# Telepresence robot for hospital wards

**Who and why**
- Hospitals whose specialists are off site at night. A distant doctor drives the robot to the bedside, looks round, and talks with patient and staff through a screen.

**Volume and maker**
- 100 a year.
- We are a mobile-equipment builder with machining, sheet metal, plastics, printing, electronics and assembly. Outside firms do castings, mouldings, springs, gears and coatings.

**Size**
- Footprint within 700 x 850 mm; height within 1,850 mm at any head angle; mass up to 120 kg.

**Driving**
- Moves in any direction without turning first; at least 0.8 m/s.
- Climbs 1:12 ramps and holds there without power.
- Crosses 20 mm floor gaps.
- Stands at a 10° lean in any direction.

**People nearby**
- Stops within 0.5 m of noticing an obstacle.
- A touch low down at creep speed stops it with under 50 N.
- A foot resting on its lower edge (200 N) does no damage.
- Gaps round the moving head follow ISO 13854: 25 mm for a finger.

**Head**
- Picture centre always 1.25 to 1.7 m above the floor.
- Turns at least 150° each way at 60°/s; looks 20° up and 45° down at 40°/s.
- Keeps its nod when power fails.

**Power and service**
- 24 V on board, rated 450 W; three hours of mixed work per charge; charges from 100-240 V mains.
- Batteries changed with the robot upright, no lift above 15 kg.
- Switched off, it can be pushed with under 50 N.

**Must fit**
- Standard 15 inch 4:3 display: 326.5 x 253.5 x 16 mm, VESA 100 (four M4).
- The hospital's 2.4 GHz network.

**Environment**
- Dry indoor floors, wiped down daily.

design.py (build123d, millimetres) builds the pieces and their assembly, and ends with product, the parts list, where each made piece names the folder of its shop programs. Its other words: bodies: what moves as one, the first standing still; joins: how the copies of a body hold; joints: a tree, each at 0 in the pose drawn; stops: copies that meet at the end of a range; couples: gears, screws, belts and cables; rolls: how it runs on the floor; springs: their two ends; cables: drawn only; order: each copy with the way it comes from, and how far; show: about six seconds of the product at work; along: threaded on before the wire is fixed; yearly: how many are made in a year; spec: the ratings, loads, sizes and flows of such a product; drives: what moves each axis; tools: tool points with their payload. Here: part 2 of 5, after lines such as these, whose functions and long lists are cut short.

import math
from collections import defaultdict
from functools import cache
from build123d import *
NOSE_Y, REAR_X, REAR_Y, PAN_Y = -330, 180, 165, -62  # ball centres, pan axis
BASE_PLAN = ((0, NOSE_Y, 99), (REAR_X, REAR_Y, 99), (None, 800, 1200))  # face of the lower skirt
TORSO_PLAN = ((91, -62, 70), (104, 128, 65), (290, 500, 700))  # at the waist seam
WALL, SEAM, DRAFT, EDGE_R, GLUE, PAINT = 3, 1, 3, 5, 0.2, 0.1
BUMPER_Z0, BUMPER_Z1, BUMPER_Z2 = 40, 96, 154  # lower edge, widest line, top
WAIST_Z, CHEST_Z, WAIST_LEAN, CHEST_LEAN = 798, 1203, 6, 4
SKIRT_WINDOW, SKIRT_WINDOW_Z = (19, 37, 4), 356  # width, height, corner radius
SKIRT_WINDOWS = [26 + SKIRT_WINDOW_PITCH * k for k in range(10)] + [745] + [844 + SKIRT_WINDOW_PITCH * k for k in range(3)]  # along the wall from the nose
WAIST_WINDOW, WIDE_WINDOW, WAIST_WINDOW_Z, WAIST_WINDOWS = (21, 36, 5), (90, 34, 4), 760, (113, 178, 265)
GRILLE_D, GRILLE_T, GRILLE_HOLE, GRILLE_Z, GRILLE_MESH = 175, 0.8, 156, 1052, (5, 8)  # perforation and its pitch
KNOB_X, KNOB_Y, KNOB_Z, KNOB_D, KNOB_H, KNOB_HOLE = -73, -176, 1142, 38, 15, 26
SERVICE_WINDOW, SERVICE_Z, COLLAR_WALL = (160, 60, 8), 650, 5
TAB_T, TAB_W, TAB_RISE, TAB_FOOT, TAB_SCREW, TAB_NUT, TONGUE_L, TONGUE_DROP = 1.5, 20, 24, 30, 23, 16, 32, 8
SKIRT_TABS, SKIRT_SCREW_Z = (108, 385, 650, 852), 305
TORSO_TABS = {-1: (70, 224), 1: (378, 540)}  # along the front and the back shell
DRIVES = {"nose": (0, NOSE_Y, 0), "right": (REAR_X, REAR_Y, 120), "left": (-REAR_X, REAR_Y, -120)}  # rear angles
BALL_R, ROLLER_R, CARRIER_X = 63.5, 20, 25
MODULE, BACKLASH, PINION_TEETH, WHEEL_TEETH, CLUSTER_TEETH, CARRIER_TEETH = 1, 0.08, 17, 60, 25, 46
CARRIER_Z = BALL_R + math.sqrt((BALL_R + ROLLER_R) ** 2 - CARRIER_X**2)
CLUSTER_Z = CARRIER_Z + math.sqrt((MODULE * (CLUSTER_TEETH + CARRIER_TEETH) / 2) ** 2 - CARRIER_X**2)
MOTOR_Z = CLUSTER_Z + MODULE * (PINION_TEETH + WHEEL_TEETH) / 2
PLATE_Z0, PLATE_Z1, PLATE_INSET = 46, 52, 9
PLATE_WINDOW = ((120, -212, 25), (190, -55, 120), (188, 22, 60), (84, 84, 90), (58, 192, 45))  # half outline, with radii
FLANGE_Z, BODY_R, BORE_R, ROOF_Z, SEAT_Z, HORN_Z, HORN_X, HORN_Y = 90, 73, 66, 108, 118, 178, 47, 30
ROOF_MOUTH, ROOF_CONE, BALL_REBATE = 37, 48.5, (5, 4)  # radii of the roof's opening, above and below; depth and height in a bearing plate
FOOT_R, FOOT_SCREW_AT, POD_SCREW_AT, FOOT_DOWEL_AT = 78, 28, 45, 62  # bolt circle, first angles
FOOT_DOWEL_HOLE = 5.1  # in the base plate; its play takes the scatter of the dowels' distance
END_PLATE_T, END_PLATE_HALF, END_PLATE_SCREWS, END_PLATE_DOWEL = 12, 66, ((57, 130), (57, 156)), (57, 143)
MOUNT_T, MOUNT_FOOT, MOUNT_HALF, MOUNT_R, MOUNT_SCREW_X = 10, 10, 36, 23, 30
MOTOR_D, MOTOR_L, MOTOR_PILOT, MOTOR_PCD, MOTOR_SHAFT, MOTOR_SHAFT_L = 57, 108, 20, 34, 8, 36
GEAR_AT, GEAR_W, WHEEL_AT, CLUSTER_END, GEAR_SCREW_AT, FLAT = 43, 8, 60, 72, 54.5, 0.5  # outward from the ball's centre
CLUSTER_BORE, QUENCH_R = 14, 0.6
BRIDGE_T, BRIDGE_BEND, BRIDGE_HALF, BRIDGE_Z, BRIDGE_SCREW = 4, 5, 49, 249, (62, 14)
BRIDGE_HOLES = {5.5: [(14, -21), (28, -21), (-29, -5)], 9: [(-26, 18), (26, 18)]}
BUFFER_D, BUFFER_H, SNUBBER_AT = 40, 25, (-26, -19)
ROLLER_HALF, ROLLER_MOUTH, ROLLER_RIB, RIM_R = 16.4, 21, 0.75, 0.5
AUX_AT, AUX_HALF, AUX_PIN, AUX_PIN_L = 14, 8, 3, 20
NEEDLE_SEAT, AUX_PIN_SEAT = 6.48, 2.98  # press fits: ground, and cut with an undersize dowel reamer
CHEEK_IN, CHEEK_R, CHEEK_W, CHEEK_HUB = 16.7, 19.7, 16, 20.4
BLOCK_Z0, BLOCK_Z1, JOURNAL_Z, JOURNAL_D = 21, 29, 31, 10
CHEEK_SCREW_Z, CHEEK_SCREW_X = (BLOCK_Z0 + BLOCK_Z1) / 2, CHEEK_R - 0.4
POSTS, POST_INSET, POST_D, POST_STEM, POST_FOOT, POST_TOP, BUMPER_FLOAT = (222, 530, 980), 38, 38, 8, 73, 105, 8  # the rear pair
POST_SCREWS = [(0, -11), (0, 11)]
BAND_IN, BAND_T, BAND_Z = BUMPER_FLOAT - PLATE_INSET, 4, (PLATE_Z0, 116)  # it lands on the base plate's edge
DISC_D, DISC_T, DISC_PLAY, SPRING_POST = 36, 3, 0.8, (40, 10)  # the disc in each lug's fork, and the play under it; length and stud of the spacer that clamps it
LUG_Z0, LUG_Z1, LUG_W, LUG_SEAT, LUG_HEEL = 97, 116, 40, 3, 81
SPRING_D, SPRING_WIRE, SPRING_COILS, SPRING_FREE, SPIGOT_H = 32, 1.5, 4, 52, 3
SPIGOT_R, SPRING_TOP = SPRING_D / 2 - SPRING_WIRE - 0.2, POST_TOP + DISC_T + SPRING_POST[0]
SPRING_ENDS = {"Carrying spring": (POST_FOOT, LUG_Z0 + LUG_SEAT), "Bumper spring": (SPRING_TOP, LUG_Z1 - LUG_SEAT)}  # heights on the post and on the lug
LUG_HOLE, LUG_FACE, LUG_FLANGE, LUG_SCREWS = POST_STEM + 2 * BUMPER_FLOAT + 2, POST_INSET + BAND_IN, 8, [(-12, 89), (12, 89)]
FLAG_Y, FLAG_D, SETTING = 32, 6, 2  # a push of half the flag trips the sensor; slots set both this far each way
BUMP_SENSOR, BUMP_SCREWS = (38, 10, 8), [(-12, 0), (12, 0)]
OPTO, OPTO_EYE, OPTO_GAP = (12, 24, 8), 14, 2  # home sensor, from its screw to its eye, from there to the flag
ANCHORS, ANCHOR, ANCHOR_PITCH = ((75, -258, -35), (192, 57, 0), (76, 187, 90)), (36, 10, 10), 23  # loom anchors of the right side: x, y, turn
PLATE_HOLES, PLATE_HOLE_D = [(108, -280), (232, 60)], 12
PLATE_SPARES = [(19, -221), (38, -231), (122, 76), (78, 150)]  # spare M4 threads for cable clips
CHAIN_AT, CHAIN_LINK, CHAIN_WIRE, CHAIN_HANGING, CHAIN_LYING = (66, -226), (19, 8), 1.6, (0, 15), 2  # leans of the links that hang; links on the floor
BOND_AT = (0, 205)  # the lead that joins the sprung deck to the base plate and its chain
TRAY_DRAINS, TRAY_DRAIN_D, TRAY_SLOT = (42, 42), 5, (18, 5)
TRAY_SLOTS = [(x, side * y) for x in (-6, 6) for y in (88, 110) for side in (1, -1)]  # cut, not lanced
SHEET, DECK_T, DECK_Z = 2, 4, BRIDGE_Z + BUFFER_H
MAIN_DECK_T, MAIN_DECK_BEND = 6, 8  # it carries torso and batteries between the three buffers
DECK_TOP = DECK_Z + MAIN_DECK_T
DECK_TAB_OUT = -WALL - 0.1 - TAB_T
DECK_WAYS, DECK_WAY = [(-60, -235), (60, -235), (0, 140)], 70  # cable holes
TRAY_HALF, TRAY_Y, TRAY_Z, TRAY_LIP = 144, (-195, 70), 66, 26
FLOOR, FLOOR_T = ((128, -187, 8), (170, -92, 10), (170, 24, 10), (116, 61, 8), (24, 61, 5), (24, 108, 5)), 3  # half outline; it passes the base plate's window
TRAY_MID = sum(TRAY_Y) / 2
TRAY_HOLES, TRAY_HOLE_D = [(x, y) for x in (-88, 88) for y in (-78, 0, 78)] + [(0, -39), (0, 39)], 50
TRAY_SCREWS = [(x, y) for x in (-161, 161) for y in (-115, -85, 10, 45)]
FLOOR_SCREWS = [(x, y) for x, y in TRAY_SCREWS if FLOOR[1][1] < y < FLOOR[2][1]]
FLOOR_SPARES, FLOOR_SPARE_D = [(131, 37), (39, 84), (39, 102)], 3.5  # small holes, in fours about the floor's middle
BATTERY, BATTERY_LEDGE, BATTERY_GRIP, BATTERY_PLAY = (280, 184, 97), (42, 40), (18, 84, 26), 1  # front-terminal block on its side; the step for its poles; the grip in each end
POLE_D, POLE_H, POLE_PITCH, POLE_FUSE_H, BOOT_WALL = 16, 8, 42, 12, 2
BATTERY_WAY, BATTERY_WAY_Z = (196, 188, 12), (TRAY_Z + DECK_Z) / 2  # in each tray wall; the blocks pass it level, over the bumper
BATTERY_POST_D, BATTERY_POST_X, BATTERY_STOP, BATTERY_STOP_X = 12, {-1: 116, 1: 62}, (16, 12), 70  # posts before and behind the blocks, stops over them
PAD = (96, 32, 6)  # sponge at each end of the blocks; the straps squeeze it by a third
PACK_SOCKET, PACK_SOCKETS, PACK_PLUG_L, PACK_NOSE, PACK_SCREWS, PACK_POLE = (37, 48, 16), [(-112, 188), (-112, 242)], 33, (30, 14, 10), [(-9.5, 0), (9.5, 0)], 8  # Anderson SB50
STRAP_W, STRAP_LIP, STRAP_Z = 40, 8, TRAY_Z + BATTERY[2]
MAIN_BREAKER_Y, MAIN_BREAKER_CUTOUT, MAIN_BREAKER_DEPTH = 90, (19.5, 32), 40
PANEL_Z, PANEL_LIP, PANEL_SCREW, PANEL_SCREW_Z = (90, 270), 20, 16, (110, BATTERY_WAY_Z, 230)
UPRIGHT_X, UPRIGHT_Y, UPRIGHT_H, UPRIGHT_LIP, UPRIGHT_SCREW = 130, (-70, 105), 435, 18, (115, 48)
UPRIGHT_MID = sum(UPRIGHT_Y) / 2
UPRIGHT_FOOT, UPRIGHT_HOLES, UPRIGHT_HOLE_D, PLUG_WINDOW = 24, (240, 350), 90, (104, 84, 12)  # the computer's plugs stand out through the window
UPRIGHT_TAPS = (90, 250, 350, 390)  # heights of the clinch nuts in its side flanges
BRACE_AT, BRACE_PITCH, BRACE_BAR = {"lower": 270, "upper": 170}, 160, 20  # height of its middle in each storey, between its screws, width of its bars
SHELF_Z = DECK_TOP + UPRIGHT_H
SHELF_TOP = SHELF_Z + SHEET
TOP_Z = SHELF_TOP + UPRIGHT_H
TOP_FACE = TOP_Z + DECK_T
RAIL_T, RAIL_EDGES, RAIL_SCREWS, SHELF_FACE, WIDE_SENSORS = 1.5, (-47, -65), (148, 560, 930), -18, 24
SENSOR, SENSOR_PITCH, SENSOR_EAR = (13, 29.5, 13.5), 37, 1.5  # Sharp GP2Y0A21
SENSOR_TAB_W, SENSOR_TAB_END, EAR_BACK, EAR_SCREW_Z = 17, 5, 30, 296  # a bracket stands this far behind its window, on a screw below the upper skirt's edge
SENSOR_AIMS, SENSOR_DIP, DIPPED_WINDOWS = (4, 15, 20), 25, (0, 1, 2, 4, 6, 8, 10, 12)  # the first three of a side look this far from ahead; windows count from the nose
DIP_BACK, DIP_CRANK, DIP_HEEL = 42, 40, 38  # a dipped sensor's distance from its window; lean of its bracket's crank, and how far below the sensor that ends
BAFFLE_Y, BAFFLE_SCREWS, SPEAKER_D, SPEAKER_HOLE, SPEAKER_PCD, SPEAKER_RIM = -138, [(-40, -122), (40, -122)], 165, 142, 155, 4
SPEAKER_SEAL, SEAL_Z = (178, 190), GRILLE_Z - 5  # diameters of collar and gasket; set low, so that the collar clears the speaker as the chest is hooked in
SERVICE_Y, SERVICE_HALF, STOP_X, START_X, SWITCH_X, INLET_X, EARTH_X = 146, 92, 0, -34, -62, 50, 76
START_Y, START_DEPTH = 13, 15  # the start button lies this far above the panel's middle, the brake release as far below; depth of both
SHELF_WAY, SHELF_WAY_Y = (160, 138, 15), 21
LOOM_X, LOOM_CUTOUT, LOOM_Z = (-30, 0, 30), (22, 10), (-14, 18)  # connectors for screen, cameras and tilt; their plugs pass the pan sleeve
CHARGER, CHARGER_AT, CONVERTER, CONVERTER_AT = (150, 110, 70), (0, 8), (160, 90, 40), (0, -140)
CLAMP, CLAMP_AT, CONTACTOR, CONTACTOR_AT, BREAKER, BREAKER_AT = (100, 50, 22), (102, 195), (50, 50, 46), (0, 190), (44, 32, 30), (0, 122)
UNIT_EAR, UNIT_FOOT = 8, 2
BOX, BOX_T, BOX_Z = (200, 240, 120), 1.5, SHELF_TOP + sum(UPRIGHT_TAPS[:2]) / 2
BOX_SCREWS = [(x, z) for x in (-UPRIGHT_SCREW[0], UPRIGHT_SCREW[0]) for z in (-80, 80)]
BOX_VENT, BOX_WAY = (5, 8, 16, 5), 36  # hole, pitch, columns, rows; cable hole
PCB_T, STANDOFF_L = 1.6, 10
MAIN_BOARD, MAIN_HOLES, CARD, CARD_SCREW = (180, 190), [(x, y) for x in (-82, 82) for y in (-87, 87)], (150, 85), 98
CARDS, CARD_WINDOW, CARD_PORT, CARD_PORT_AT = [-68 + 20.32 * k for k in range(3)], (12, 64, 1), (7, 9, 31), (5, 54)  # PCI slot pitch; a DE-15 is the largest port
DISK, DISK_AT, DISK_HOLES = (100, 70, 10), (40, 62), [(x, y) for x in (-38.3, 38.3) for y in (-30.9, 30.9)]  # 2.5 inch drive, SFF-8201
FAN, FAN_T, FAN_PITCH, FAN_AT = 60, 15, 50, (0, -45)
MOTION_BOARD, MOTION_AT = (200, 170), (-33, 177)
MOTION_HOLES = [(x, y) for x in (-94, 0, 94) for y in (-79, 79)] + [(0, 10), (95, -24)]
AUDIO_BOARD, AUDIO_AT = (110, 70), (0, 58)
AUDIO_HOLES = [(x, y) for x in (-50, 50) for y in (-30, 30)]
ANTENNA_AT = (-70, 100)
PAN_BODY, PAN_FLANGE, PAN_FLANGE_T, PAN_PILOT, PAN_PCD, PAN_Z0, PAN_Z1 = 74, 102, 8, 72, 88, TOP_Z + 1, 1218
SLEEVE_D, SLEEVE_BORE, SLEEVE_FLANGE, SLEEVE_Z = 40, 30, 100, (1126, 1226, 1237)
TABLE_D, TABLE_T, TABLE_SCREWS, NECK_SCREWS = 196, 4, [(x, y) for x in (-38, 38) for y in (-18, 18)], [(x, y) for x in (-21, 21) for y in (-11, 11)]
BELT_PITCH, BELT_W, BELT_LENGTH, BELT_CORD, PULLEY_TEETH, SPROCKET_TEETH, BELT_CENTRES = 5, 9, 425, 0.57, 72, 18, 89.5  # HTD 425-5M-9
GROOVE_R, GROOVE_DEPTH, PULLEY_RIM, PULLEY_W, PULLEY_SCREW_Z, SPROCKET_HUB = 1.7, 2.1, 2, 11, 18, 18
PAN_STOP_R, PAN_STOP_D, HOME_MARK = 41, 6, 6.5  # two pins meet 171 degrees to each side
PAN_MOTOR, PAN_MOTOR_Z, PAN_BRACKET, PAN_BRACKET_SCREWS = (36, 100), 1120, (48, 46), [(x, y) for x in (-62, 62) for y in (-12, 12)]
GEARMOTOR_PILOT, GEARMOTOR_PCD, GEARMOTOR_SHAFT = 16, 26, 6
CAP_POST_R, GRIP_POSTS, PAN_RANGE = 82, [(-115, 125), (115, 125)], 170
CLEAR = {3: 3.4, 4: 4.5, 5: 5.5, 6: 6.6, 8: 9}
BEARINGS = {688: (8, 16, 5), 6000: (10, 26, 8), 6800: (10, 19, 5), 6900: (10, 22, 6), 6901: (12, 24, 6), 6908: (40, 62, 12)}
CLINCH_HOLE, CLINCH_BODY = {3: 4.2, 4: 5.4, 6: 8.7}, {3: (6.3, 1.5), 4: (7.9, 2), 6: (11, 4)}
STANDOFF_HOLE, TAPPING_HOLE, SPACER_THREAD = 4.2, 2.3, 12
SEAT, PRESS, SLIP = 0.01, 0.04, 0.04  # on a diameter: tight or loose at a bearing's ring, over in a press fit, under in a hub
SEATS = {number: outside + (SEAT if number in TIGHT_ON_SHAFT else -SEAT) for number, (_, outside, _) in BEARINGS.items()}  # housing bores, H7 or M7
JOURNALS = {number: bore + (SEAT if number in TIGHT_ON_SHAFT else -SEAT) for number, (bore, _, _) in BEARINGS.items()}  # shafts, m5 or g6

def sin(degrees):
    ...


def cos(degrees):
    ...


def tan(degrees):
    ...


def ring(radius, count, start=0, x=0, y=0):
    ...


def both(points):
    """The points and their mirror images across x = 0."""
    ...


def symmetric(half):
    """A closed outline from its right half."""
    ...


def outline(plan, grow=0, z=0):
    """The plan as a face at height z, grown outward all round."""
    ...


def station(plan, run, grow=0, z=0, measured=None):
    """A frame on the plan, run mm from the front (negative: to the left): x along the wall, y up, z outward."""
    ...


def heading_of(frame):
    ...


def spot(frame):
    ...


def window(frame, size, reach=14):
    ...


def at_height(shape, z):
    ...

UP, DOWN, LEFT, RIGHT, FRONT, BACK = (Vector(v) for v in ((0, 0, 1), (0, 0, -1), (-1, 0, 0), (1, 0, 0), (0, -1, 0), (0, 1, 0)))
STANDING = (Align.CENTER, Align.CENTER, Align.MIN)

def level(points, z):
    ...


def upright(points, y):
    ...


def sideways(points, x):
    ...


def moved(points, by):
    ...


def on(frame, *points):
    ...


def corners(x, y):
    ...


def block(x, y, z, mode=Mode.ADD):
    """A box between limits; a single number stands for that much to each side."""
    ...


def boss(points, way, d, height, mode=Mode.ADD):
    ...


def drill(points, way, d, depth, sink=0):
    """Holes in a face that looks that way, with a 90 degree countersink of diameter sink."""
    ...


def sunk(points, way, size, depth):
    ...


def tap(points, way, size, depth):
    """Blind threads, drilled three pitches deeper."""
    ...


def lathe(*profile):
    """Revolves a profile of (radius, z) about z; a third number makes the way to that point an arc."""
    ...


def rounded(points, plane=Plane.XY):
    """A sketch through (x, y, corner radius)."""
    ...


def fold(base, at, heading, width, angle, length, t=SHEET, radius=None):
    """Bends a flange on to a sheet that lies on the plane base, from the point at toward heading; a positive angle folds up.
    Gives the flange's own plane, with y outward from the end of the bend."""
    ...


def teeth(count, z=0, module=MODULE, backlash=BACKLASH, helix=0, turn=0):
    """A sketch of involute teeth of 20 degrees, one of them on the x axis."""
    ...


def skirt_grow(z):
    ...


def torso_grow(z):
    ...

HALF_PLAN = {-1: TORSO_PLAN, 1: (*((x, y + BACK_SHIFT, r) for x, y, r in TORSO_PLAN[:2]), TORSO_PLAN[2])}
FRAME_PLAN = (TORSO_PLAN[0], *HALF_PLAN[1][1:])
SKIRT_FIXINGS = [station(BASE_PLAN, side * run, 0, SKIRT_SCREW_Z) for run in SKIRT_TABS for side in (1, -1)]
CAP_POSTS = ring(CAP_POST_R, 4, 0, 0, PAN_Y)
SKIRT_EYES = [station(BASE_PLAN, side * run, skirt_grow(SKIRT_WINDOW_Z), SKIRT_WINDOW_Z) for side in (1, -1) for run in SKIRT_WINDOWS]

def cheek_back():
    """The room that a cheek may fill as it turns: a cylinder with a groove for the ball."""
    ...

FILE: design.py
def make_carrier_cheek():
    """Its hub reaches into the primary roller and holds an auxiliary roller; its back is grooved to clear the ball."""
    step = ROLLER_RIB + BEARINGS[6800][2]
    with BuildPart() as cheek:
        block((CHEEK_IN, CHEEK_R), CHEEK_W / 2, BLOCK_Z1)
        for side in (1, -1):
            block((CHEEK_IN - 2, CHEEK_IN), CHEEK_W / 2, (side * (BLOCK_Z0 - 3), side * BLOCK_Z0))
        boss([(step + 0.5, 0, 0)], RIGHT, CHEEK_HUB, CHEEK_R)
        boss([(step, 0, 0)], RIGHT, JOURNAL_D + 2.5, 1)
        boss([(ROLLER_RIB - 0.5, 0, 0)], RIGHT, JOURNALS[6800], step)
        chamfer(cheek.edges().sort_by(Axis.X)[0], 0.4)
        add(cheek_back(), rotation=(0, 0, 180), mode=Mode.INTERSECT)
        with BuildSketch(Plane.YZ.offset(2 * AUX_AT - ROLLER_R - 0.3)):
            RectangleRounded(2 * AUX_HALF + 0.3, 2 * (ROLLER_R - AUX_AT) + 0.6, 2.6)
        extrude(amount=CHEEK_R, mode=Mode.SUBTRACT)
        drill([(AUX_AT, CHEEK_HUB, 0)], BACK, AUX_PIN_SEAT, 2 * CHEEK_HUB)
        sunk([(CHEEK_SCREW_X, 0, side * CHEEK_SCREW_Z) for side in (1, -1)], RIGHT, 3, 4)
    return cheek.part


def end_blank(shaft):
    with BuildPart() as blank:
        journal, seat_end = JOURNALS[6000] / 2, JOURNAL_Z + BEARINGS[6000][2]
        tip, end = ((JOURNAL_D - SLIP) / 2, WHEEL_AT - 1.5) if shaft else (journal, seat_end + 1)
        lathe((0, BLOCK_Z0), (CHEEK_R - 1, BLOCK_Z0), (CHEEK_R - 1, BLOCK_Z1), (7, BLOCK_Z1), (7, JOURNAL_Z), (journal, JOURNAL_Z),
              *([(journal, seat_end + 0.5), (tip, seat_end + 1.5)] if shaft else []), (tip, end - 0.5), (tip - 0.5, end), (0, end))
    return blank.part


def carrier_end(shaft):
    with BuildPart() as end:
        add(end_blank(shaft))
        block(CHEEK_IN, CHEEK_W / 2, CLUSTER_END, Mode.INTERSECT)
        for way in (LEFT, RIGHT):
            tap([way * CHEEK_IN + UP * CHEEK_SCREW_Z], way, 3, 9)
        if shaft:
            block((JOURNAL_D / 2 - FLAT, JOURNAL_D), JOURNAL_D, (GEAR_SCREW_AT - 4, CLUSTER_END), Mode.SUBTRACT)
    return end.part


def make_carrier_drive_end():
    return carrier_end(True)


def make_carrier_idle_end():
    return carrier_end(False)


def bearing_plate(top):
    """Lies on the horns with z outward; y is the height above the floor."""
    _, outside, width = BEARINGS[6000]
    with BuildPart() as plate:
        extrude(rounded(symmetric([(END_PLATE_HALF, SEAT_Z + 0.2, 3), (END_PLATE_HALF, top, 8)])), END_PLATE_T)
        block(END_PLATE_HALF, (SEAT_Z, SEAT_Z + BALL_REBATE[1]), (0, BALL_REBATE[0]), Mode.SUBTRACT)  # clears the ball
        seats = level(both([(CARRIER_X, CARRIER_Z)]), 0)
        drill(seats, DOWN, SEATS[6000], JOURNAL_Z + width + 0.1 - HORN_Y, outside + 1)
        drill(seats, DOWN, outside - 4, END_PLATE_T)
        drill(level(both(END_PLATE_SCREWS), 0), DOWN, CLEAR[5], END_PLATE_T)
        drill(level(both([END_PLATE_DOWEL]), 0), DOWN, 4.05, END_PLATE_T, 4.8)
    return plate.part


def make_gear_plate():
    with BuildPart() as plate:
        add(bearing_plate(HORN_Z))
        drill([(0, CLUSTER_Z, 0)], DOWN, 10, END_PLATE_T, 10.8)
        tap(upright(both([(MOUNT_SCREW_X, END_PLATE_T - MOUNT_T / 2)]), HORN_Z), BACK, 4, 12)
    return plate.part


def make_tail_plate():
    return bearing_plate(HORN_Z - 12)


def make_motor_mount():
    """Origin: the middle of the motor's face, z outward."""
    foot = HORN_Z - MOTOR_Z
    with BuildPart() as mount:
        half = [(MOUNT_HALF, foot, 0), (MOUNT_HALF, foot + MOUNT_FOOT, 1), (MOUNT_R, foot + MOUNT_FOOT, 3.2), (MOUNT_R, MOUNT_R, 15)]
        extrude(rounded(symmetric(half)), MOUNT_T)
        drill([(0, 0, 0)], DOWN, MOTOR_PILOT, MOUNT_T, MOTOR_PILOT + 1)
        drill(level(ring(MOTOR_PCD / 2, 4, 45), 0), DOWN, CLEAR[4], MOUNT_T)
        drill(upright(both([(MOUNT_SCREW_X, MOUNT_T / 2)]), foot), FRONT, CLEAR[4], MOUNT_FOOT)
    return mount.part


def gear_blank(count, span, bore, hub, hub_end):
    """A rim over span, still without its teeth, with a hub on one side."""
    with BuildPart() as blank:
        boss([(0, 0, span[0])], UP, MODULE * (count + 2), span[1] - span[0])
        low, high = min(span[0], hub_end), max(span[1], hub_end)
        boss([(0, 0, low)], UP, hub, high - low)
        if hub_end > span[1]:
            fillet(min(at_height(blank, span[1]), key=lambda edge: edge.radius), QUENCH_R)
        drill([(0, 0, low)], DOWN, bore, high - low, bore + 0.8)
    return blank.part


PINION_SPAN, WHEEL_SPAN, GEAR_SPAN = (WHEEL_AT - 1, WHEEL_AT + GEAR_W + 1), (WHEEL_AT, WHEEL_AT + GEAR_W), (GEAR_AT, GEAR_AT + GEAR_W)
PINION = (PINION_TEETH, PINION_SPAN, MOTOR_SHAFT, 14, GEAR_SCREW_AT - 5.5)
CARRIER_GEAR = (CARRIER_TEETH, GEAR_SPAN, JOURNAL_D, 20, WHEEL_AT - 2)
LAMINATE_WHEEL = (WHEEL_TEETH, WHEEL_SPAN, 20, 30, WHEEL_SPAN[1])


def hobbed(blank, count, screw=0):
    with BuildPart() as gear:
        add(blank)
        extrude(teeth(count), CLUSTER_END, dir=UP, mode=Mode.INTERSECT)
        if screw:
            boss([(0, 0, GEAR_SCREW_AT)], RIGHT, screw, 12, Mode.SUBTRACT)
    return gear.part


def make_motor_pinion():
    return hobbed(gear_blank(*PINION), PINION_TEETH, 3)


def make_carrier_gear():
    return hobbed(gear_blank(*CARRIER_GEAR), CARRIER_TEETH, 4)


def make_laminate_wheel():
    return hobbed(gear_blank(*LAMINATE_WHEEL), WHEEL_TEETH)


def cluster_blank():
    """The laminate wheel is pressed on to its knurled seat; a 688 bearing sits in each end."""
    tip, seat, (_, outside, width) = MODULE * (CLUSTER_TEETH + 2) / 2, (LAMINATE_WHEEL[2] + PRESS) / 2, BEARINGS[688]
    with BuildPart() as blank:
        lathe((CLUSTER_BORE / 2, GEAR_AT), (tip, GEAR_AT), (tip, GEAR_SPAN[1]), (11.2, GEAR_SPAN[1]), (11.2, WHEEL_AT), (seat, WHEEL_AT),
              (seat, CLUSTER_END - 0.5), (seat - 0.5, CLUSTER_END), (CLUSTER_BORE / 2, CLUSTER_END))
        drill([(0, 0, GEAR_AT)], DOWN, SEATS[688], width, outside + 0.6)
        drill([(0, 0, CLUSTER_END)], UP, SEATS[688], width, outside + 0.6)
    return blank.part


def make_cluster_pinion():  # behind the laminate wheel
    return hobbed(cluster_blank(), CLUSTER_TEETH)


def make_cluster_axle():
    shank, journal = (10 + PRESS) / 2, JOURNALS[688] / 2
    with BuildPart() as axle:
        lathe((0, HORN_Y - 2), (6.5, HORN_Y - 2), (6.5, HORN_Y), (shank, HORN_Y), (shank, GEAR_AT - 0.8), (shank - 0.3, GEAR_AT), (journal, GEAR_AT),
              (journal, CLUSTER_END - 0.4), (journal - 0.4, CLUSTER_END), (0, CLUSTER_END))
        tap([(0, 0, CLUSTER_END)], UP, 4, 9)
    return axle.part


def make_bridge():
    """Spans the motor, and carries the deck on a rubber buffer."""
    top, outer = Plane.XY.offset(BRIDGE_Z - BRIDGE_T), BRIDGE_T + BRIDGE_BEND
    with BuildPart() as bridge:
        block(BRIDGE_HALF - outer, HORN_Y - 1, (BRIDGE_Z - BRIDGE_T, BRIDGE_Z))
        for side in (1, -1):
            wall = BRIDGE_Z - HORN_Z - 2 * outer
            leg = fold(top, (side * (BRIDGE_HALF - outer), 0), 90 - 90 * side, 2 * HORN_Y - 2, -90, wall, BRIDGE_T, BRIDGE_BEND)
            fold(leg, (0, wall), 90, 2 * HORN_Y - 2, 90, BODY_R - BRIDGE_HALF, BRIDGE_T, BRIDGE_BEND)
        boss([(0, 0, 0)], UP, 2 * BODY_R, DECK_Z, Mode.INTERSECT)
        drill(level(corners(*BRIDGE_SCREW), HORN_Z), DOWN, CLEAR[5], BRIDGE_T)
        drill([(0, 0, BRIDGE_Z)], UP, CLEAR[8], BRIDGE_T)
        drill([(*SNUBBER_AT, BRIDGE_Z)], UP, 4, BRIDGE_T)
        for d, holes in BRIDGE_HOLES.items():
            drill(level(holes, BRIDGE_Z), UP, d, BRIDGE_T)
    return bridge.part


# ---------------------------------------------------------------- base
DRIVE_FRAMES = {name: Pos(x, y) * Rot(0, 0, turn) for name, (x, y, turn) in DRIVES.items()}
POST_FRAMES = [Pos(*spot(s)) * Rot(0, 0, heading_of(s)) for s in (station(BASE_PLAN, side * run, -POST_INSET, 0, 0) for run in POSTS for side in (1, -1))]
BUMPER_EYES = [frame * Pos(0, FLAG_Y, PLATE_Z1) for frame in POST_FRAMES[:4]]  # each looks up at a lug's flag, which a push of 3 mm from any side moves off its spot
ANCHOR_FRAMES = [Pos(side * x, y, PLATE_Z1) * Rot(0, 0, side * turn) for x, y, turn in ANCHORS for side in (1, -1)]
ANCHOR_SCREWS = [(frame * Pos(side * ANCHOR_PITCH / 2, 0, PLATE_Z0 - PLATE_Z1)).position for frame in ANCHOR_FRAMES for side in (1, -1)]
UPRIGHT_SCREWS = moved(corners(*UPRIGHT_SCREW), (0, UPRIGHT_MID))
BATTERY_POSTS = both([(x, TRAY_MID + side * ((BATTERY[1] + BATTERY_POST_D) / 2 + BATTERY_PLAY)) for side, x in BATTERY_POST_X.items()])
BATTERY_STOPS = both([(BATTERY_STOP_X, TRAY_MID)])
BATTERY_FRAMES = [Pos(0, TRAY_MID, TRAY_Z + (k + 0.5) * BATTERY[2]) for k in range(2)]
POLES = [(BATTERY[0] / 2 - BATTERY_LEDGE[0], (BATTERY[1] - BATTERY_LEDGE[1]) / 2, side * POLE_PITCH / 2) for side in (-1, 1)]  # feet of plus and minus
RAIL_FIXINGS = [spot(station(BASE_PLAN, side * run, sum(RAIL_EDGES) / 2, 0, skirt_grow(SKIRT_WINDOW_Z))) for run in RAIL_SCREWS for side in (1, -1)]


def ears(size, at, turn=0):
    """The two screw holes of a bought unit."""
    return ring(size[0] / 2 + UNIT_EAR, 2, turn, *at)


def make_base_plate():
    thick = PLATE_Z1 - PLATE_Z0
    with BuildPart() as plate:
        extrude(outline(BASE_PLAN, -PLATE_INSET, PLATE_Z0), thick, dir=UP)
        extrude(rounded(symmetric(PLATE_WINDOW)), PLATE_Z1, dir=UP, mode=Mode.SUBTRACT)
        with Locations(*DRIVE_FRAMES.values()):
            drill([(0, 0, PLATE_Z0)], DOWN, 2 * BORE_R, thick)
            sunk(level(ring(FOOT_R, 4, FOOT_SCREW_AT), PLATE_Z0), DOWN, 6, thick)
            drill(level(ring(FOOT_R, 4, POD_SCREW_AT), PLATE_Z0), DOWN, 4, thick)
            drill(level(ring(FOOT_R, 2, FOOT_DOWEL_AT), PLATE_Z0), DOWN, FOOT_DOWEL_HOLE, thick)
        with Locations(*POST_FRAMES):
            sunk(level(POST_SCREWS, PLATE_Z0), DOWN, 6, thick)
        with Locations(*BUMPER_EYES):
            drill(level(BUMP_SCREWS, 0), UP, 3, thick)
        sunk(ANCHOR_SCREWS, DOWN, 5, thick)
        drill(level(both(PLATE_HOLES), PLATE_Z0), DOWN, PLATE_HOLE_D, thick)
        drill(level([CHAIN_AT, BOND_AT, *both(PLATE_SPARES)], PLATE_Z0), DOWN, 4, thick)
    return plate.part


def make_bumper_post():
    spigot = POST_FOOT + SPIGOT_H
    with BuildPart() as post:
        lathe((0, PLATE_Z1), (POST_D / 2, PLATE_Z1), (POST_D / 2, POST_FOOT - 0.5), (POST_D / 2 - 0.5, POST_FOOT), (SPIGOT_R, POST_FOOT), (SPIGOT_R, spigot - 0.5), (SPIGOT_R - 0.5, spigot),
              (POST_STEM / 2 + 2, spigot), (POST_STEM / 2, spigot + 2, 2), (POST_STEM / 2, POST_TOP), (0, POST_TOP))
        tap(level(POST_SCREWS, PLATE_Z1), DOWN, 6, 16)
        tap([(0, 0, POST_TOP)], UP, 4, 10)
    return post.part


def make_bumper_disc():
    return sleeve(CLEAR[4], (DISC_D, 0, DISC_T))


def make_spring_cap():
    socket, rim = POST_STEM / 2 + 0.1, SPRING_D / 2 + 1
    with BuildPart() as cap:
        lathe((socket, -SPIGOT_H), (SPIGOT_R - 0.5, -SPIGOT_H), (SPIGOT_R, 0.5 - SPIGOT_H), (SPIGOT_R, 0), (rim, 0), (rim, 3.5), (rim - 0.5, 4), (CLEAR[4] / 2, 4), (CLEAR[4] / 2, 0), (socket, 0))
    return cap.part


def make_bumper_lug():
    """Screwed to the band. Two springs carry and centre it; its fork lies lightly on the post's disc, which keeps the bumper level under a foot.
    It is left white, so that its flag reflects."""
    bow, tip, fork = BASE_PLAN[2][1] + BAND_IN, PLATE_Z1 + BUMP_SENSOR[2] + OPTO_GAP, (POST_TOP - DISC_PLAY, POST_TOP + DISC_T)
    with BuildPart() as lug:
        with BuildSketch(Plane.XY.offset(LUG_Z0)):
            Circle(LUG_W / 2)
            Rectangle(LUG_FACE + 1, LUG_W, align=(Align.MIN, Align.CENTER))
        extrude(amount=LUG_Z1 - LUG_Z0)
        with BuildSketch(Plane.XY.offset(LUG_Z0)):
            SlotArc(Edge.make_line((0, 0), (0, FLAG_Y)), 2 * FLAG_D)
        extrude(amount=fork[0] - LUG_Z0)
        block((-LUG_W, LUG_FACE - LUG_FLANGE), LUG_W, fork, Mode.SUBTRACT)
        block((LUG_FACE - LUG_FLANGE, LUG_FACE + 1), LUG_W / 2, (LUG_HEEL, LUG_Z1))
        boss([(LUG_FACE - bow, 0, 0)], UP, 2 * bow, BUMPER_Z2, Mode.INTERSECT)
        with Locations((0, FLAG_Y, tip)):
            Cone(FLAG_D / 2, FLAG_D / 2 + 1, LUG_Z0 - tip, align=STANDING)
        for z, way in ((LUG_Z0, DOWN), (LUG_Z1, UP)):
            drill([(0, 0, z)], way, SPRING_D + 0.4, LUG_SEAT, SPRING_D + 2)
        drill([(0, 0, LUG_Z1)], UP, LUG_HOLE, LUG_Z1 - LUG_Z0)
        with BuildSketch(Plane.YZ.offset(LUG_FACE)), Locations(*LUG_SCREWS):
            SlotCenterToCenter(2 * SETTING, CLEAR[4])
        extrude(amount=-LUG_FLANGE, mode=Mode.SUBTRACT)
    return lug.part


def coil(ends):
    return sleeve(SPRING_D - 2 * SPRING_WIRE, (SPRING_D, 0, max(ends) - min(ends)))


def make_bumper_spring():
    return coil(SPRING_ENDS["Bumper spring"])


def make_carrying_spring():  # the same coil, fitted shorter by the bumper's weight
    return coil(SPRING_ENDS["Carrying spring"])


def make_main_deck():
    thick, edge = MAIN_DECK_T, DECK_TAB_OUT - MAIN_DECK_T - MAIN_DECK_BEND
    with BuildPart() as deck:
        extrude(outline(BASE_PLAN, edge - thick, DECK_Z), thick, dir=UP)
        for fixing in SKIRT_FIXINGS:
            root = spot(fixing.offset(edge))
            with Locations(Pos(*root) * Rot(0, 0, heading_of(fixing))):
                block((-2 * thick, 0), TAB_W / 2, (DECK_Z, DECK_TOP))
            fold(Plane.XY.offset(DECK_Z), root, heading_of(fixing), TAB_W, 90, SKIRT_SCREW_Z + 8 - DECK_TOP - MAIN_DECK_BEND, thick, MAIN_DECK_BEND)
            drill([fixing.origin], fixing.z_dir, 4, -edge)
        drill(level(DECK_WAYS, DECK_TOP), UP, DECK_WAY, thick)
        drill([(x, y, DECK_TOP) for x, y, _ in DRIVES.values()], UP, CLEAR[8], thick)
        drill(level(TRAY_SCREWS + BATTERY_POSTS, DECK_TOP), UP, CLEAR[6], thick)
        drill(level(UPRIGHT_SCREWS, DECK_TOP), UP, CLINCH_HOLE[6], thick)
        drill(level([BOND_AT] + BATTERY_STOPS + RAIL_FIXINGS + ears(CHARGER, CHARGER_AT, 90) + ears(CONVERTER, CONVERTER_AT), DECK_TOP), UP, 4, thick)
    return deck.part


def make_tray_wall():
    """The right one; turned upside down it is the left. One lip hangs from the deck, the other takes the battery floor."""
    web, span = Plane.YZ.offset(TRAY_HALF - SHEET), (TRAY_Z + 2 * SHEET, DECK_Z - 2 * SHEET)
    with BuildPart() as wall:
        block((TRAY_HALF - SHEET, TRAY_HALF), TRAY_Y, span)
        for z, heading in zip(span, (-90, 90)):
            fold(web, (TRAY_MID, z), heading, TRAY_Y[1] - TRAY_Y[0], 90, TRAY_LIP)
        drill(panel_screws(TRAY_HALF), RIGHT, CLEAR[4], SHEET)
        drill(level(TRAY_SCREWS, DECK_Z), UP, CLINCH_HOLE[6], DECK_Z)
        window(Plane((TRAY_HALF, TRAY_MID, BATTERY_WAY_Z), BACK, RIGHT), BATTERY_WAY, SHEET)
    return wall.part


def make_battery_floor():
    """Hangs on the tray walls and the four battery posts, and stays there when the batteries are changed. Its tail holds the main breaker."""
    with BuildPart() as floor:
        extrude(rounded(symmetric(FLOOR), Plane.XY.offset(TRAY_Z)), FLOOR_T, dir=DOWN)
        drill(level(moved(TRAY_HOLES, (0, TRAY_MID)), TRAY_Z), UP, TRAY_HOLE_D, FLOOR_T)
        drill(level(FLOOR_SCREWS + BATTERY_POSTS, TRAY_Z), UP, CLEAR[6], FLOOR_T)
        window(Plane((0, MAIN_BREAKER_Y, TRAY_Z), BACK, DOWN), (*MAIN_BREAKER_CUTOUT, 0.5), FLOOR_T)
        drill(level(moved(corners(*TRAY_DRAINS), (0, TRAY_MID)), TRAY_Z), UP, TRAY_DRAIN_D, FLOOR_T)
        for spare in FLOOR_SPARES:
            drill(level(moved(corners(*spare), (0, TRAY_MID)), TRAY_Z), UP, FLOOR_SPARE_D, FLOOR_T)
        with BuildSketch(Plane.XY.offset(TRAY_Z)), Locations(*moved(TRAY_SLOTS, (0, TRAY_MID))):
            SlotOverall(*TRAY_SLOT, rotation=90)
        extrude(amount=-FLOOR_T, mode=Mode.SUBTRACT)
    return floor.part


def panel_screws(x, heights=PANEL_SCREW_Z):
    return [(x, y, z) for y in (TRAY_Y[0] + PANEL_SCREW, TRAY_Y[1] - PANEL_SCREW) for z in heights]


def make_battery_strap():
    """A channel across the opening in a tray wall."""
    web, long, flat = Plane((TRAY_HALF, TRAY_MID, STRAP_Z), BACK, RIGHT), TRAY_Y[1] - TRAY_Y[0] - PANEL_SCREW, STRAP_W / 2 - 2 * SHEET
    with BuildPart() as strap:
        with BuildSketch(web):
            Rectangle(long, 2 * flat)
        extrude(amount=SHEET)
        for side in (1, -1):
            fold(web, (0, side * flat), 90 * side, long, 90, STRAP_LIP)
        drill(panel_screws(TRAY_HALF, [BATTERY_WAY_Z]), LEFT, CLEAR[4], SHEET)
    return strap.part


def make_battery_post():
    with BuildPart() as post:
        Cylinder(BATTERY_POST_D / 2, DECK_Z - TRAY_Z, align=STANDING)
        tap([(0, 0, 0)], DOWN, 6, SPACER_THREAD)
        tap([(0, 0, DECK_Z - TRAY_Z)], UP, 6, SPACER_THREAD)
    return post.part


def sponge(wide, long, thick):
    with BuildPart() as pad:
        with BuildSketch():
            RectangleRounded(wide, long, 3)
        extrude(amount=thick)
    return pad.part


def make_battery_pad():  # closed-cell sponge
    return sponge(*PAD)


def end_panel():
    """Closes one end of the tray. Its outer face lies on z = 0 and looks up; y is the height above the floor."""
    flat = TRAY_HALF - 3 * SHEET
    with BuildPart() as panel:
        block(flat, PANEL_Z, (-SHEET, 0))
        for side in (1, -1):
            fold(Plane.XY.offset(-SHEET), (side * flat, sum(PANEL_Z) / 2), 90 - 90 * side, PANEL_Z[1] - PANEL_Z[0], -90, PANEL_LIP)
            drill([(side * TRAY_HALF, z, -PANEL_SCREW) for z in PANEL_SCREW_Z], RIGHT * side, CLINCH_HOLE[4], 2 * SHEET)
    return panel.part


def make_board_panel():
    with BuildPart() as panel:
        add(end_panel())
        drill(level(moved(MOTION_HOLES, MOTION_AT), 0), UP, STANDOFF_HOLE, SHEET)
        drill(level(ears(CLAMP, CLAMP_AT, 90), 0), UP, CLINCH_HOLE[4], SHEET)
    return panel.part


SOCKET_FRAMES = [Pos(*at) * Rot(0, 0, 90) for at in PACK_SOCKETS]  # on the power panel, their mouths toward the right flank


def socket_screws(z):
    return [point for frame in SOCKET_FRAMES for point in on(frame, *level(PACK_SCREWS, z))]


def make_power_panel():
    with BuildPart() as panel:
        add(end_panel())
        drill(level(ears(CONTACTOR, CONTACTOR_AT) + ears(BREAKER, BREAKER_AT), 0), UP, CLINCH_HOLE[4], SHEET)
        drill(socket_screws(0), UP, CLINCH_HOLE[3], SHEET)
        window(Plane((0, PANEL_Z[1], 0)), (2 * TRAY_HALF - 40, 12, 3))  # clears the uprights' screws
    return panel.part


def sensor_tab(seat, z, t, screws, root_l=8):
    """Bends a tab up from the sheet at height z, its face on that seat, with holes for tapping screws at these heights."""
    root = spot(seat.offset(-2 * t))
    with Locations(Pos(*root) * Rot(0, 0, heading_of(seat))):
        block((-root_l, 0), SENSOR_TAB_W / 2, (z, z + t))
    fold(Plane.XY.offset(z), root, heading_of(seat), SENSOR_TAB_W, 90, max(screws) + SENSOR_TAB_END - z - 2 * t, t)
    drill([(*spot(seat), height) for height in screws], seat.z_dir, TAPPING_HOLE, t)

def sensor_ear(k, eye):
    """The face of the ear behind a side's window k: origin on the deck, y up, z along the sensor's aim through the middle of the wall."""
    aim = FRONT.rotate(Axis.Z, math.copysign(SENSOR_AIMS[k], eye.origin.X)) if k < len(SENSOR_AIMS) else eye.z_dir
    return Plane(Vector(*spot(eye.offset(-WALL / 2)), DECK_TOP) - aim * EAR_BACK, UP.cross(aim), aim)


# A dipped beam meets the floor 760 mm out, just beyond the sensor's range, and a foot 60 mm high at 630; a stop from full speed takes 370 with the sensor's delay.
SENSOR_SCREWS = [(0, side * SENSOR_PITCH / 2) for side in (1, -1)]
BRACKET_SEATS = {"Level bracket": Pos(0, SKIRT_WINDOW_Z - DECK_TOP, RAIL_T),
                 "Dipped bracket": Pos(0, SKIRT_WINDOW_Z - DECK_TOP, EAR_BACK) * Rot(SENSOR_DIP, 0, 0) * Pos(0, 0, -DIP_BACK)}
SKIRT_EARS = [sensor_ear(k % len(SKIRT_WINDOWS), eye) for k, eye in enumerate(SKIRT_EYES)]
SKIRT_BRACKETS = ["Dipped bracket" if k in DIPPED_WINDOWS else "Level bracket" for k in range(len(SKIRT_WINDOWS))] * 2
SKIRT_SEATS = [Plane(ear.location * BRACKET_SEATS[piece]) for ear, piece in zip(SKIRT_EARS, SKIRT_BRACKETS)]
WAIST_SEATS = [station(TORSO_PLAN, side * run, SHELF_FACE, WAIST_WINDOW_Z, torso_grow(WAIST_WINDOW_Z)) for side in (1, -1) for run in (WIDE_SENSORS, *WAIST_WINDOWS)]


def make_sensor_ring():
    with BuildPart() as rail:
        extrude(outline(BASE_PLAN, RAIL_EDGES[0], DECK_TOP), RAIL_T, dir=UP)
        for ear in SKIRT_EARS:
            sensor_tab(ear, DECK_TOP, RAIL_T, [EAR_SCREW_Z], EAR_BACK)
        extrude(outline(BASE_PLAN, RAIL_EDGES[1], DECK_TOP), RAIL_T, dir=UP, mode=Mode.SUBTRACT)
        drill(level(RAIL_FIXINGS, DECK_TOP), DOWN, CLEAR[4], RAIL_T)
    return rail.part


def bracket_foot(height):
    """Its square end stands on the deck. With the lower skirt off and one screw out, bracket and sensor draw out under the upper skirt's edge."""
    block(SENSOR_TAB_W / 2, (0, height), (0, RAIL_T))
    drill([(0, EAR_SCREW_Z - DECK_TOP, 0)], DOWN, CLEAR[3], RAIL_T)


def make_level_bracket():
    seat = BRACKET_SEATS["Level bracket"]
    with BuildPart() as bracket:
        bracket_foot(seat.position.Y + SENSOR_PITCH / 2 + SENSOR_TAB_END)
        drill(on(seat, *SENSOR_SCREWS), UP, TAPPING_HOLE, RAIL_T)
    return bracket.part


def make_dipped_bracket():
    """Cranked back and then forward, so that the sensor looks down through its window."""
    seat, turn = BRACKET_SEATS["Dipped bracket"], DIP_CRANK + SENSOR_DIP
    heel = on(seat, (0, -DIP_HEEL))[0]
    crank = (RAIL_T - heel.Z) / sin(DIP_CRANK)
    first, second = 2 * RAIL_T * tan(DIP_CRANK / 2), RAIL_T * tan(turn / 2)  # what each bend takes off its legs
    knee = heel.Y - crank * cos(DIP_CRANK) - first
    with BuildPart() as bracket:
        bracket_foot(knee)
        leg = fold(Plane.XY, (0, knee), 90, SENSOR_TAB_W, -DIP_CRANK, crank - first - second, RAIL_T)
        fold(leg, (0, crank - first - second), 90, SENSOR_TAB_W, turn, DIP_HEEL - second + SENSOR_PITCH / 2 + SENSOR_TAB_END, RAIL_T)
        drill(on(seat, *SENSOR_SCREWS), Plane(seat).z_dir, TAPPING_HOLE, RAIL_T)
    return bracket.part


# ---------------------------------------------------------------- torso frame and computer
def tab_frames(z, side):
    """Where a shell's tabs stand on the frame plate at height z: the heel on the shell's inside, y outward."""
    seats = [station(HALF_PLAN[side], way * run, torso_grow(z) - WALL - 0.2, z, 0) for run in TORSO_TABS[side] for way in (1, -1)]
    return [Pos(seat.origin) * Rot(0, 0, heading_of(seat) - 90) for seat in seats]


def back_fixings(z):
    """Where a back shell is screwed to its tabs from outside: frames on the tabs' outer faces, z inward."""
    angle = 90 + WAIST_LEAN if z < WAIST_Z else 90 - CHEST_LEAN
    return [Plane(frame * Rot(angle, 0, 0) * Pos(0, TAB_NUT)) for frame in tab_frames(z, 1)]


def tab_screws(z):
    return [(frame * Pos(0, -TAB_SCREW)).position for side in (-1, 1) for frame in tab_frames(z, side)]


BRACE_SCREWS = corners(UPRIGHT_SCREW[0], BRACE_PITCH / 2)


def brace_taps(storey):
    return [BRACE_AT[storey] + side * BRACE_PITCH / 2 for side in (-1, 1)]


def make_frame_brace():
    """A framed cross on the front flanges of a storey's two uprights, against sway."""
    x, y = BRACE_SCREWS[0]
    with BuildPart() as brace:
        with BuildSketch():
            RectangleRounded(2 * x + BRACE_BAR, 2 * y + BRACE_BAR, 5)
        extrude(amount=SHEET)
        with BuildSketch() as openings:
            Rectangle(2 * x - BRACE_BAR, 2 * y - BRACE_BAR)
            for side in (1, -1):
                Rectangle(4 * x, BRACE_BAR, rotation=side * math.degrees(math.atan2(y, x)), mode=Mode.SUBTRACT)
            fillet(openings.vertices(), 4)
        extrude(amount=SHEET, mode=Mode.SUBTRACT)
        drill(level(BRACE_SCREWS, 0), DOWN, CLEAR[4], SHEET)
    return brace.part


def make_upright():
    """A pan of sheet, used twice in each storey. The web's outside lies on x = 0, the flanges point to -x."""
    half = (UPRIGHT_Y[1] - UPRIGHT_Y[0]) / 2
    web, inset = Plane.YZ.offset(-SHEET), UPRIGHT_SCREW[0] - UPRIGHT_X
    with BuildPart() as post:
        block((-SHEET, 0), half - 3 * SHEET, (3 * SHEET, UPRIGHT_H - 3 * SHEET))
        block((-SHEET, 0), half - 2 * SHEET, (12, UPRIGHT_H - 12))
        block((-SHEET, 0), half - 12, (2 * SHEET, UPRIGHT_H - 2 * SHEET))
        for side in (1, -1):
            fold(web, (side * (half - 2 * SHEET), UPRIGHT_H / 2), 90 - 90 * side, UPRIGHT_H - 24, -90, UPRIGHT_LIP)
            fold(web, (0, UPRIGHT_H / 2 + side * (UPRIGHT_H / 2 - 2 * SHEET)), 90 * side, 2 * half - 24, -90, UPRIGHT_FOOT)
        for side in (1, -1):
            drill([(inset, side * half, z) for z in sorted({*UPRIGHT_TAPS, *brace_taps("lower"), *brace_taps("upper")})], BACK * side, CLINCH_HOLE[4], SHEET)
            drill([(inset, side * UPRIGHT_SCREW[1], 0)], DOWN, CLEAR[6], SHEET)
            drill([(inset, side * UPRIGHT_SCREW[1], UPRIGHT_H)], UP, CLINCH_HOLE[6], SHEET)
        drill([(0, 0, z) for z in UPRIGHT_HOLES], RIGHT, UPRIGHT_HOLE_D, SHEET)
        window(Plane((0, 0, BOX_Z + CARDS[1] + CARD_PORT_AT[0] - SHELF_TOP), BACK, RIGHT), PLUG_WINDOW, SHEET)
    return post.part


def make_waist_shelf():
    with BuildPart() as shelf:
        extrude(outline(FRAME_PLAN, SHELF_FACE - 2 * SHEET - 4, SHELF_Z), SHEET, dir=UP)
        boss(tab_screws(SHELF_TOP), DOWN, TAB_W + 8, SHEET)
        drill(tab_screws(SHELF_TOP), UP, CLINCH_HOLE[4], SHEET)
        drill(level(UPRIGHT_SCREWS, SHELF_TOP), UP, CLEAR[6], SHEET)
        window(Plane((0, SHELF_WAY_Y, SHELF_Z)), SHELF_WAY)
        for x in LOOM_X:
            window(Plane((x, PAN_Y, SHELF_Z)), (*LOOM_CUTOUT, 0.5))
        for seat in WAIST_SEATS:
            sensor_tab(seat, SHELF_Z, SHEET, [WAIST_WINDOW_Z + y for _, y in SENSOR_SCREWS])
    return shelf.part


PAN_MOTOR_Y = PAN_Y + BELT_CENTRES
PAN_HOME = (-PAN_STOP_R - OPTO[1] + 1, PAN_Y)
HOME_SPACER = TOP_Z - OPTO[2] - OPTO_GAP - (SLEEVE_Z[0] + PULLEY_RIM + PULLEY_W)  # brings the home sensor down to its gap over the pulley


def make_top_plate():
    with BuildPart() as plate:
        extrude(outline(FRAME_PLAN, 10, TOP_Z), DECK_T, dir=UP)
        drill([(0, PAN_Y, TOP_FACE)], UP, PAN_PILOT + 0.3, DECK_T)
        drill(level(ring(PAN_PCD / 2, 4, 45, 0, PAN_Y) + GRIP_POSTS, TOP_FACE), UP, 4, DECK_T)
        window(Plane((0, PAN_Y + PAN_STOP_R - 3, TOP_Z)), (PAN_STOP_D + 0.3, PAN_STOP_D + 7, 3))  # the stop pin clocks the housing
        drill(level(UPRIGHT_SCREWS, TOP_FACE), UP, CLEAR[6], DECK_T)
        drill([(*ANTENNA_AT, TOP_FACE)], UP, 7.2, DECK_T)
        drill(tab_screws(TOP_FACE), UP, 4, DECK_T)
        drill(level([*CAP_POSTS, PAN_HOME], TOP_FACE), UP, 3, DECK_T)
        drill(level(BAFFLE_SCREWS, TOP_FACE), UP, CLEAR[4], DECK_T)
        drill(level(moved(PAN_BRACKET_SCREWS, (0, PAN_MOTOR_Y)), TOP_FACE), UP, 4, DECK_T)
    return plate.part


def make_speaker_baffle():
    face, neck, top = Plane.XZ.offset(-BAFFLE_Y - SHEET), 2 * BAFFLE_SCREWS[1][0] + 20, TOP_Z - 2 * SHEET
    with BuildPart() as baffle:
        with BuildSketch(face):
            with Locations((0, SEAL_Z)):
                Circle(SPEAKER_SEAL[1] / 2 + 1)
            with Locations((0, GRILLE_Z)):
                Rectangle(neck, top - GRILLE_Z, align=(Align.CENTER, Align.MIN))
            SlotArc(Edge.make_line((0, GRILLE_Z), (KNOB_X, KNOB_Z)), 18)
        extrude(amount=SHEET)
        fold(face, (0, top), 90, neck, -90, 20)
        drill([(0, BAFFLE_Y, GRILLE_Z)], FRONT, SPEAKER_HOLE, SHEET)
        drill([(KNOB_X, BAFFLE_Y, KNOB_Z)], FRONT, 7.2, SHEET)
        drill(upright(ring(SPEAKER_PCD / 2, 4, 45, 0, GRILLE_Z), BAFFLE_Y), FRONT, CLINCH_HOLE[4], SHEET)
        drill(level(BAFFLE_SCREWS, TOP_Z), UP, CLINCH_HOLE[4], SHEET)
    return baffle.part


def hat(half, width, height, foot):
    """A hat section of sheet: the crown's outside on z = 0, the feet's undersides at -height."""
    block(half - 2 * SHEET, width / 2, (-SHEET, 0))
    for side in (1, -1):
        leg = fold(Plane.XY.offset(-SHEET), (side * (half - 2 * SHEET), 0), 90 - 90 * side, width, -90, height - 4 * SHEET)
        fold(leg, (0, height - 4 * SHEET), 90, width, 90, foot)


SERVICE_SCREWS, SERVICE_DEPTH = corners(UPRIGHT_SCREW[0], (UPRIGHT_TAPS[3] - UPRIGHT_TAPS[2]) / 2), SERVICE_Y - UPRIGHT_Y[1]
SWITCH_CUTOUT, START_CUTOUT, INLET_CUTOUT, STOP_HOLE = (22.2, 30.2), (13, 19.2), (27.5, 31), 22.3  # fused IEC 60320 C14 inlet, IEC 60947 button


def make_service_panel():
    with BuildPart() as panel:
        hat(SERVICE_HALF, SERVICE_WINDOW[1] + 30, SERVICE_DEPTH, UPRIGHT_X - SERVICE_HALF - 6)
        drill(level(SERVICE_SCREWS, -SERVICE_DEPTH), DOWN, CLEAR[4], SHEET)
        drill([(STOP_X, 0, 0)], UP, STOP_HOLE, SHEET)
        drill([(EARTH_X, 0, 0)], UP, 4, SHEET)
        window(Plane((SWITCH_X, 0, 0)), (*SWITCH_CUTOUT, 0.5), SHEET)
        for side in (1, -1):
            window(Plane((START_X, side * START_Y, 0)), (*START_CUTOUT, 0.5), SHEET)
        window(Plane((INLET_X, 0, 0)), (*INLET_CUTOUT, 0.5), SHEET)
    return panel.part


BOX_WAY_AT = (-55, 60)


def make_computer_box():
    """The floor's outside lies on z = 0, and the box opens toward +z; y is up."""
    (wide, high, deep), bend = BOX, 2 * BOX_T
    hole, pitch, columns, rows = BOX_VENT
    vents = [(pitch * (i - columns / 2 + j % 2 / 2), 30 + pitch * j * sin(60)) for i in range(columns) for j in range(rows)]
    with BuildPart() as box:
        block(wide / 2 - bend, high / 2 - bend - 1, (0, BOX_T))
        block(wide / 2 - bend - 1, high / 2 - bend, (0, BOX_T))
        for side in (1, -1):
            wall = fold(Plane.XY, (side * (wide / 2 - bend), 0), 90 - 90 * side, high - 2 * bend - 2, 90, deep - 2 * bend, BOX_T)
            fold(wall, (0, deep - 2 * bend), 90, high - 2 * bend - 2, -90, 22, BOX_T)
            fold(Plane.XY, (0, side * (high / 2 - bend)), 90 * side, wide - 2 * bend - 2, 90, deep - bend - 0.5, BOX_T)
            drill([(BOX_WAY_AT[0], side * high / 2, BOX_WAY_AT[1])], BACK * side, BOX_WAY, BOX_T)
        drill(sideways(vents, -wide / 2), LEFT, hole, BOX_T)
        drill(level(BOX_SCREWS, deep), UP, CLEAR[4], BOX_T)
        drill(level(MAIN_HOLES, 0), DOWN, STANDOFF_HOLE, BOX_T)
        drill(upright(moved(DISK_HOLES, DISK_AT), high / 2), BACK, CLEAR[3], BOX_T)
        drill([(wide / 2, y + 6, CARD_SCREW) for y in CARDS], RIGHT, CLEAR[3], BOX_T)
        for y in CARDS:
            window(Plane((wide / 2, y + CARD_PORT_AT[0], CARD_PORT_AT[1]), BACK, RIGHT), CARD_WINDOW, BOX_T)
    return box.part


def make_computer_lid():
    half = UPRIGHT_SCREW[0] + 9
    with BuildPart() as lid:
        block(half, BOX[1] / 2 - 3, (0, BOX_T))
        block(BOX[0] / 2 - 6, BOX[1] / 2, (0, BOX_T))
        for side in (1, -1):
            fold(Plane.XY, (0, side * BOX[1] / 2), 90 * side, BOX[0] - 12, -90, 10, BOX_T)
        drill(level(BOX_SCREWS, 0), DOWN, CLEAR[4], BOX_T)
        drill(level(moved(AUDIO_HOLES, AUDIO_AT), 0), DOWN, STANDOFF_HOLE, BOX_T)
        drill([(*FAN_AT, 0)], DOWN, FAN - 4, BOX_T)
        drill(level(moved(corners(FAN_PITCH / 2, FAN_PITCH / 2), FAN_AT), 0), DOWN, CLINCH_HOLE[3], BOX_T)
    return lid.part


def bare_board(size, holes):
    with BuildPart() as board:
        with BuildSketch():
            Rectangle(*size)
            with Locations(*holes):
                Circle(1.6, mode=Mode.SUBTRACT)
        extrude(amount=PCB_T)
    return board.part


def make_motion_board():
    return bare_board(MOTION_BOARD, MOTION_HOLES)


def make_audio_board():
    return bare_board(AUDIO_BOARD, AUDIO_HOLES)


# ---------------------------------------------------------------- pan stage
def make_pan_housing():
    _, outside, width = BEARINGS[6908]
    with BuildPart() as housing:
        lathe((outside / 2 - 3, PAN_Z0), (PAN_PILOT / 2 - 0.5, PAN_Z0), (PAN_PILOT / 2, PAN_Z0 + 0.5), (PAN_PILOT / 2, TOP_FACE), (PAN_FLANGE / 2, TOP_FACE),
              (PAN_FLANGE / 2, TOP_FACE + PAN_FLANGE_T), (PAN_BODY / 2, TOP_FACE + PAN_FLANGE_T), (PAN_BODY / 2, PAN_Z1), (outside / 2 - 3, PAN_Z1))
        drill([(0, 0, PAN_Z0)], DOWN, SEATS[6908], width, outside + 1)
        drill([(0, 0, PAN_Z1)], UP, SEATS[6908], width, outside + 1)
        drill(level(ring(PAN_PCD / 2, 4, 45), TOP_FACE), DOWN, CLEAR[4], PAN_FLANGE_T)
        drill([(0, PAN_STOP_R, TOP_FACE)], DOWN, PAN_STOP_D, PAN_FLANGE_T)
    return housing.part


def make_pan_sleeve():
    (foot, neck, top), seat, hub, bore = SLEEVE_Z, JOURNALS[6908] / 2, (SLEEVE_D - SLIP) / 2, SLEEVE_BORE / 2
    with BuildPart() as sleeve:
        lathe((bore + 1, foot), (hub - 0.8, foot), (hub, foot + 0.8), (hub, PAN_Z0), (seat, PAN_Z0 + 1), (seat, PAN_Z1), (seat + 3, PAN_Z1), (seat + 3, neck),
              (SLEEVE_FLANGE / 2, neck), (SLEEVE_FLANGE / 2, top), (bore + 2, top), (bore + 2, top + 2.5), (bore + 1.5, top + 3), (bore, top + 3), (bore, foot + 1))
        block((SLEEVE_D / 2 - FLAT, SLEEVE_D), SLEEVE_D, (foot + PULLEY_SCREW_Z - 5, foot + PULLEY_SCREW_Z + 5), Mode.SUBTRACT)
        drill(level(TABLE_SCREWS, top), UP, 5, top - neck)
    return sleeve.part


def pulley_radius(count):
    return count * BELT_PITCH / 2 / math.pi - BELT_CORD


def pulley_blank(count, bore, hub, nose=0):
    """From below: the flange that the belt rides on, the toothed rim, the hub, and a nose for a bearing's inner ring."""
    rim, top = pulley_radius(count), PULLEY_SCREW_Z + 5
    with BuildPart() as blank:
        lathe((0, 0), (rim + 2.5, 0), (rim + 2.5, PULLEY_RIM), (rim, PULLEY_RIM), (rim, PULLEY_RIM + PULLEY_W), (hub / 2, PULLEY_RIM + PULLEY_W), (hub / 2, top), (0, top))
        if nose:
            boss([(0, 0, 0)], UP, bore + 6, nose)
        drill([(0, 0, max(top, nose))], UP, bore, max(top, nose), bore + 0.8)
    return blank.part


PAN_PULLEY, MOTOR_PULLEY = (PULLEY_TEETH, SLEEVE_D, 56, PAN_Z0 - SLEEVE_Z[0]), (SPROCKET_TEETH, GEARMOTOR_SHAFT, SPROCKET_HUB + PRESS)


def pulley(sizes, screw):
    count, _, hub = sizes[:3]
    with BuildPart() as wheel:
        add(pulley_blank(*sizes))
        with BuildSketch(Plane.XY.offset(PULLEY_RIM)), PolarLocations(pulley_radius(count) - GROOVE_DEPTH + 4, count):
            SlotOverall(8, 2 * GROOVE_R)
        extrude(amount=PULLEY_W, mode=Mode.SUBTRACT)
        boss([(0, 0, PULLEY_SCREW_Z)], RIGHT, screw, hub, Mode.SUBTRACT)
    return wheel.part


def make_pan_pulley():
    with BuildPart() as wheel:
        add(pulley(PAN_PULLEY, 5))
        drill([(0, -PAN_STOP_R, 0)], DOWN, PAN_STOP_D, PULLEY_RIM + PULLEY_W)  # stop pin
        drill([(PAN_HOME[0] + OPTO_EYE, 0, 0)], DOWN, HOME_MARK, PULLEY_RIM + PULLEY_W)  # home mark
    return wheel.part


def make_motor_pulley():
    return pulley(MOTOR_PULLEY, 4)


def make_pulley_flange():
    """Pressed on to the motor pulley's hub, so that the belt can't climb off."""
    with BuildPart() as flange:
        boss([(0, 0, 0)], UP, 2 * pulley_radius(SPROCKET_TEETH) + 5, PULLEY_RIM)
        drill([(0, 0, 0)], DOWN, SPROCKET_HUB, PULLEY_RIM, SPROCKET_HUB + 0.6)
    return flange.part


def make_pan_belt():
    with BuildPart() as belt:
        with BuildSketch():
            for grow, mode in ((1.7, Mode.ADD), (0, Mode.SUBTRACT)):
                large, small = pulley_radius(PULLEY_TEETH) + grow, pulley_radius(SPROCKET_TEETH) + grow
                lean = math.degrees(math.asin((large - small) / BELT_CENTRES))
                a, b = both([(large * cos(lean), large * sin(lean))]), both([(small * cos(lean), BELT_CENTRES + small * sin(lean))])
                with BuildLine():
                    ThreePointArc(a[1], (0, -large), a[0])
                    Line(a[0], b[0])
                    ThreePointArc(b[0], (0, BELT_CENTRES + small), b[1])
                    Line(b[1], a[1])
                make_face(mode=mode)
        extrude(amount=BELT_W)
    return belt.part


GEARMOTOR_SCREWS = ring(GEARMOTOR_PCD / 2, 4, 45)


def make_pan_motor_bracket():
    with BuildPart() as bracket:
        hat(*PAN_BRACKET, TOP_Z - PAN_MOTOR_Z, 22)
        drill([(0, 0, 0)], UP, GEARMOTOR_PILOT + 0.3, SHEET)
        drill(level(GEARMOTOR_SCREWS, 0), UP, CLEAR[3], SHEET)
        with BuildSketch(Plane.XY.offset(PAN_MOTOR_Z - TOP_Z)), Locations(*PAN_BRACKET_SCREWS):
            SlotOverall(10, CLEAR[4], rotation=90)  # to tension the belt, from below with the chest's back off
        extrude(amount=SHEET, mode=Mode.SUBTRACT)
    return bracket.part
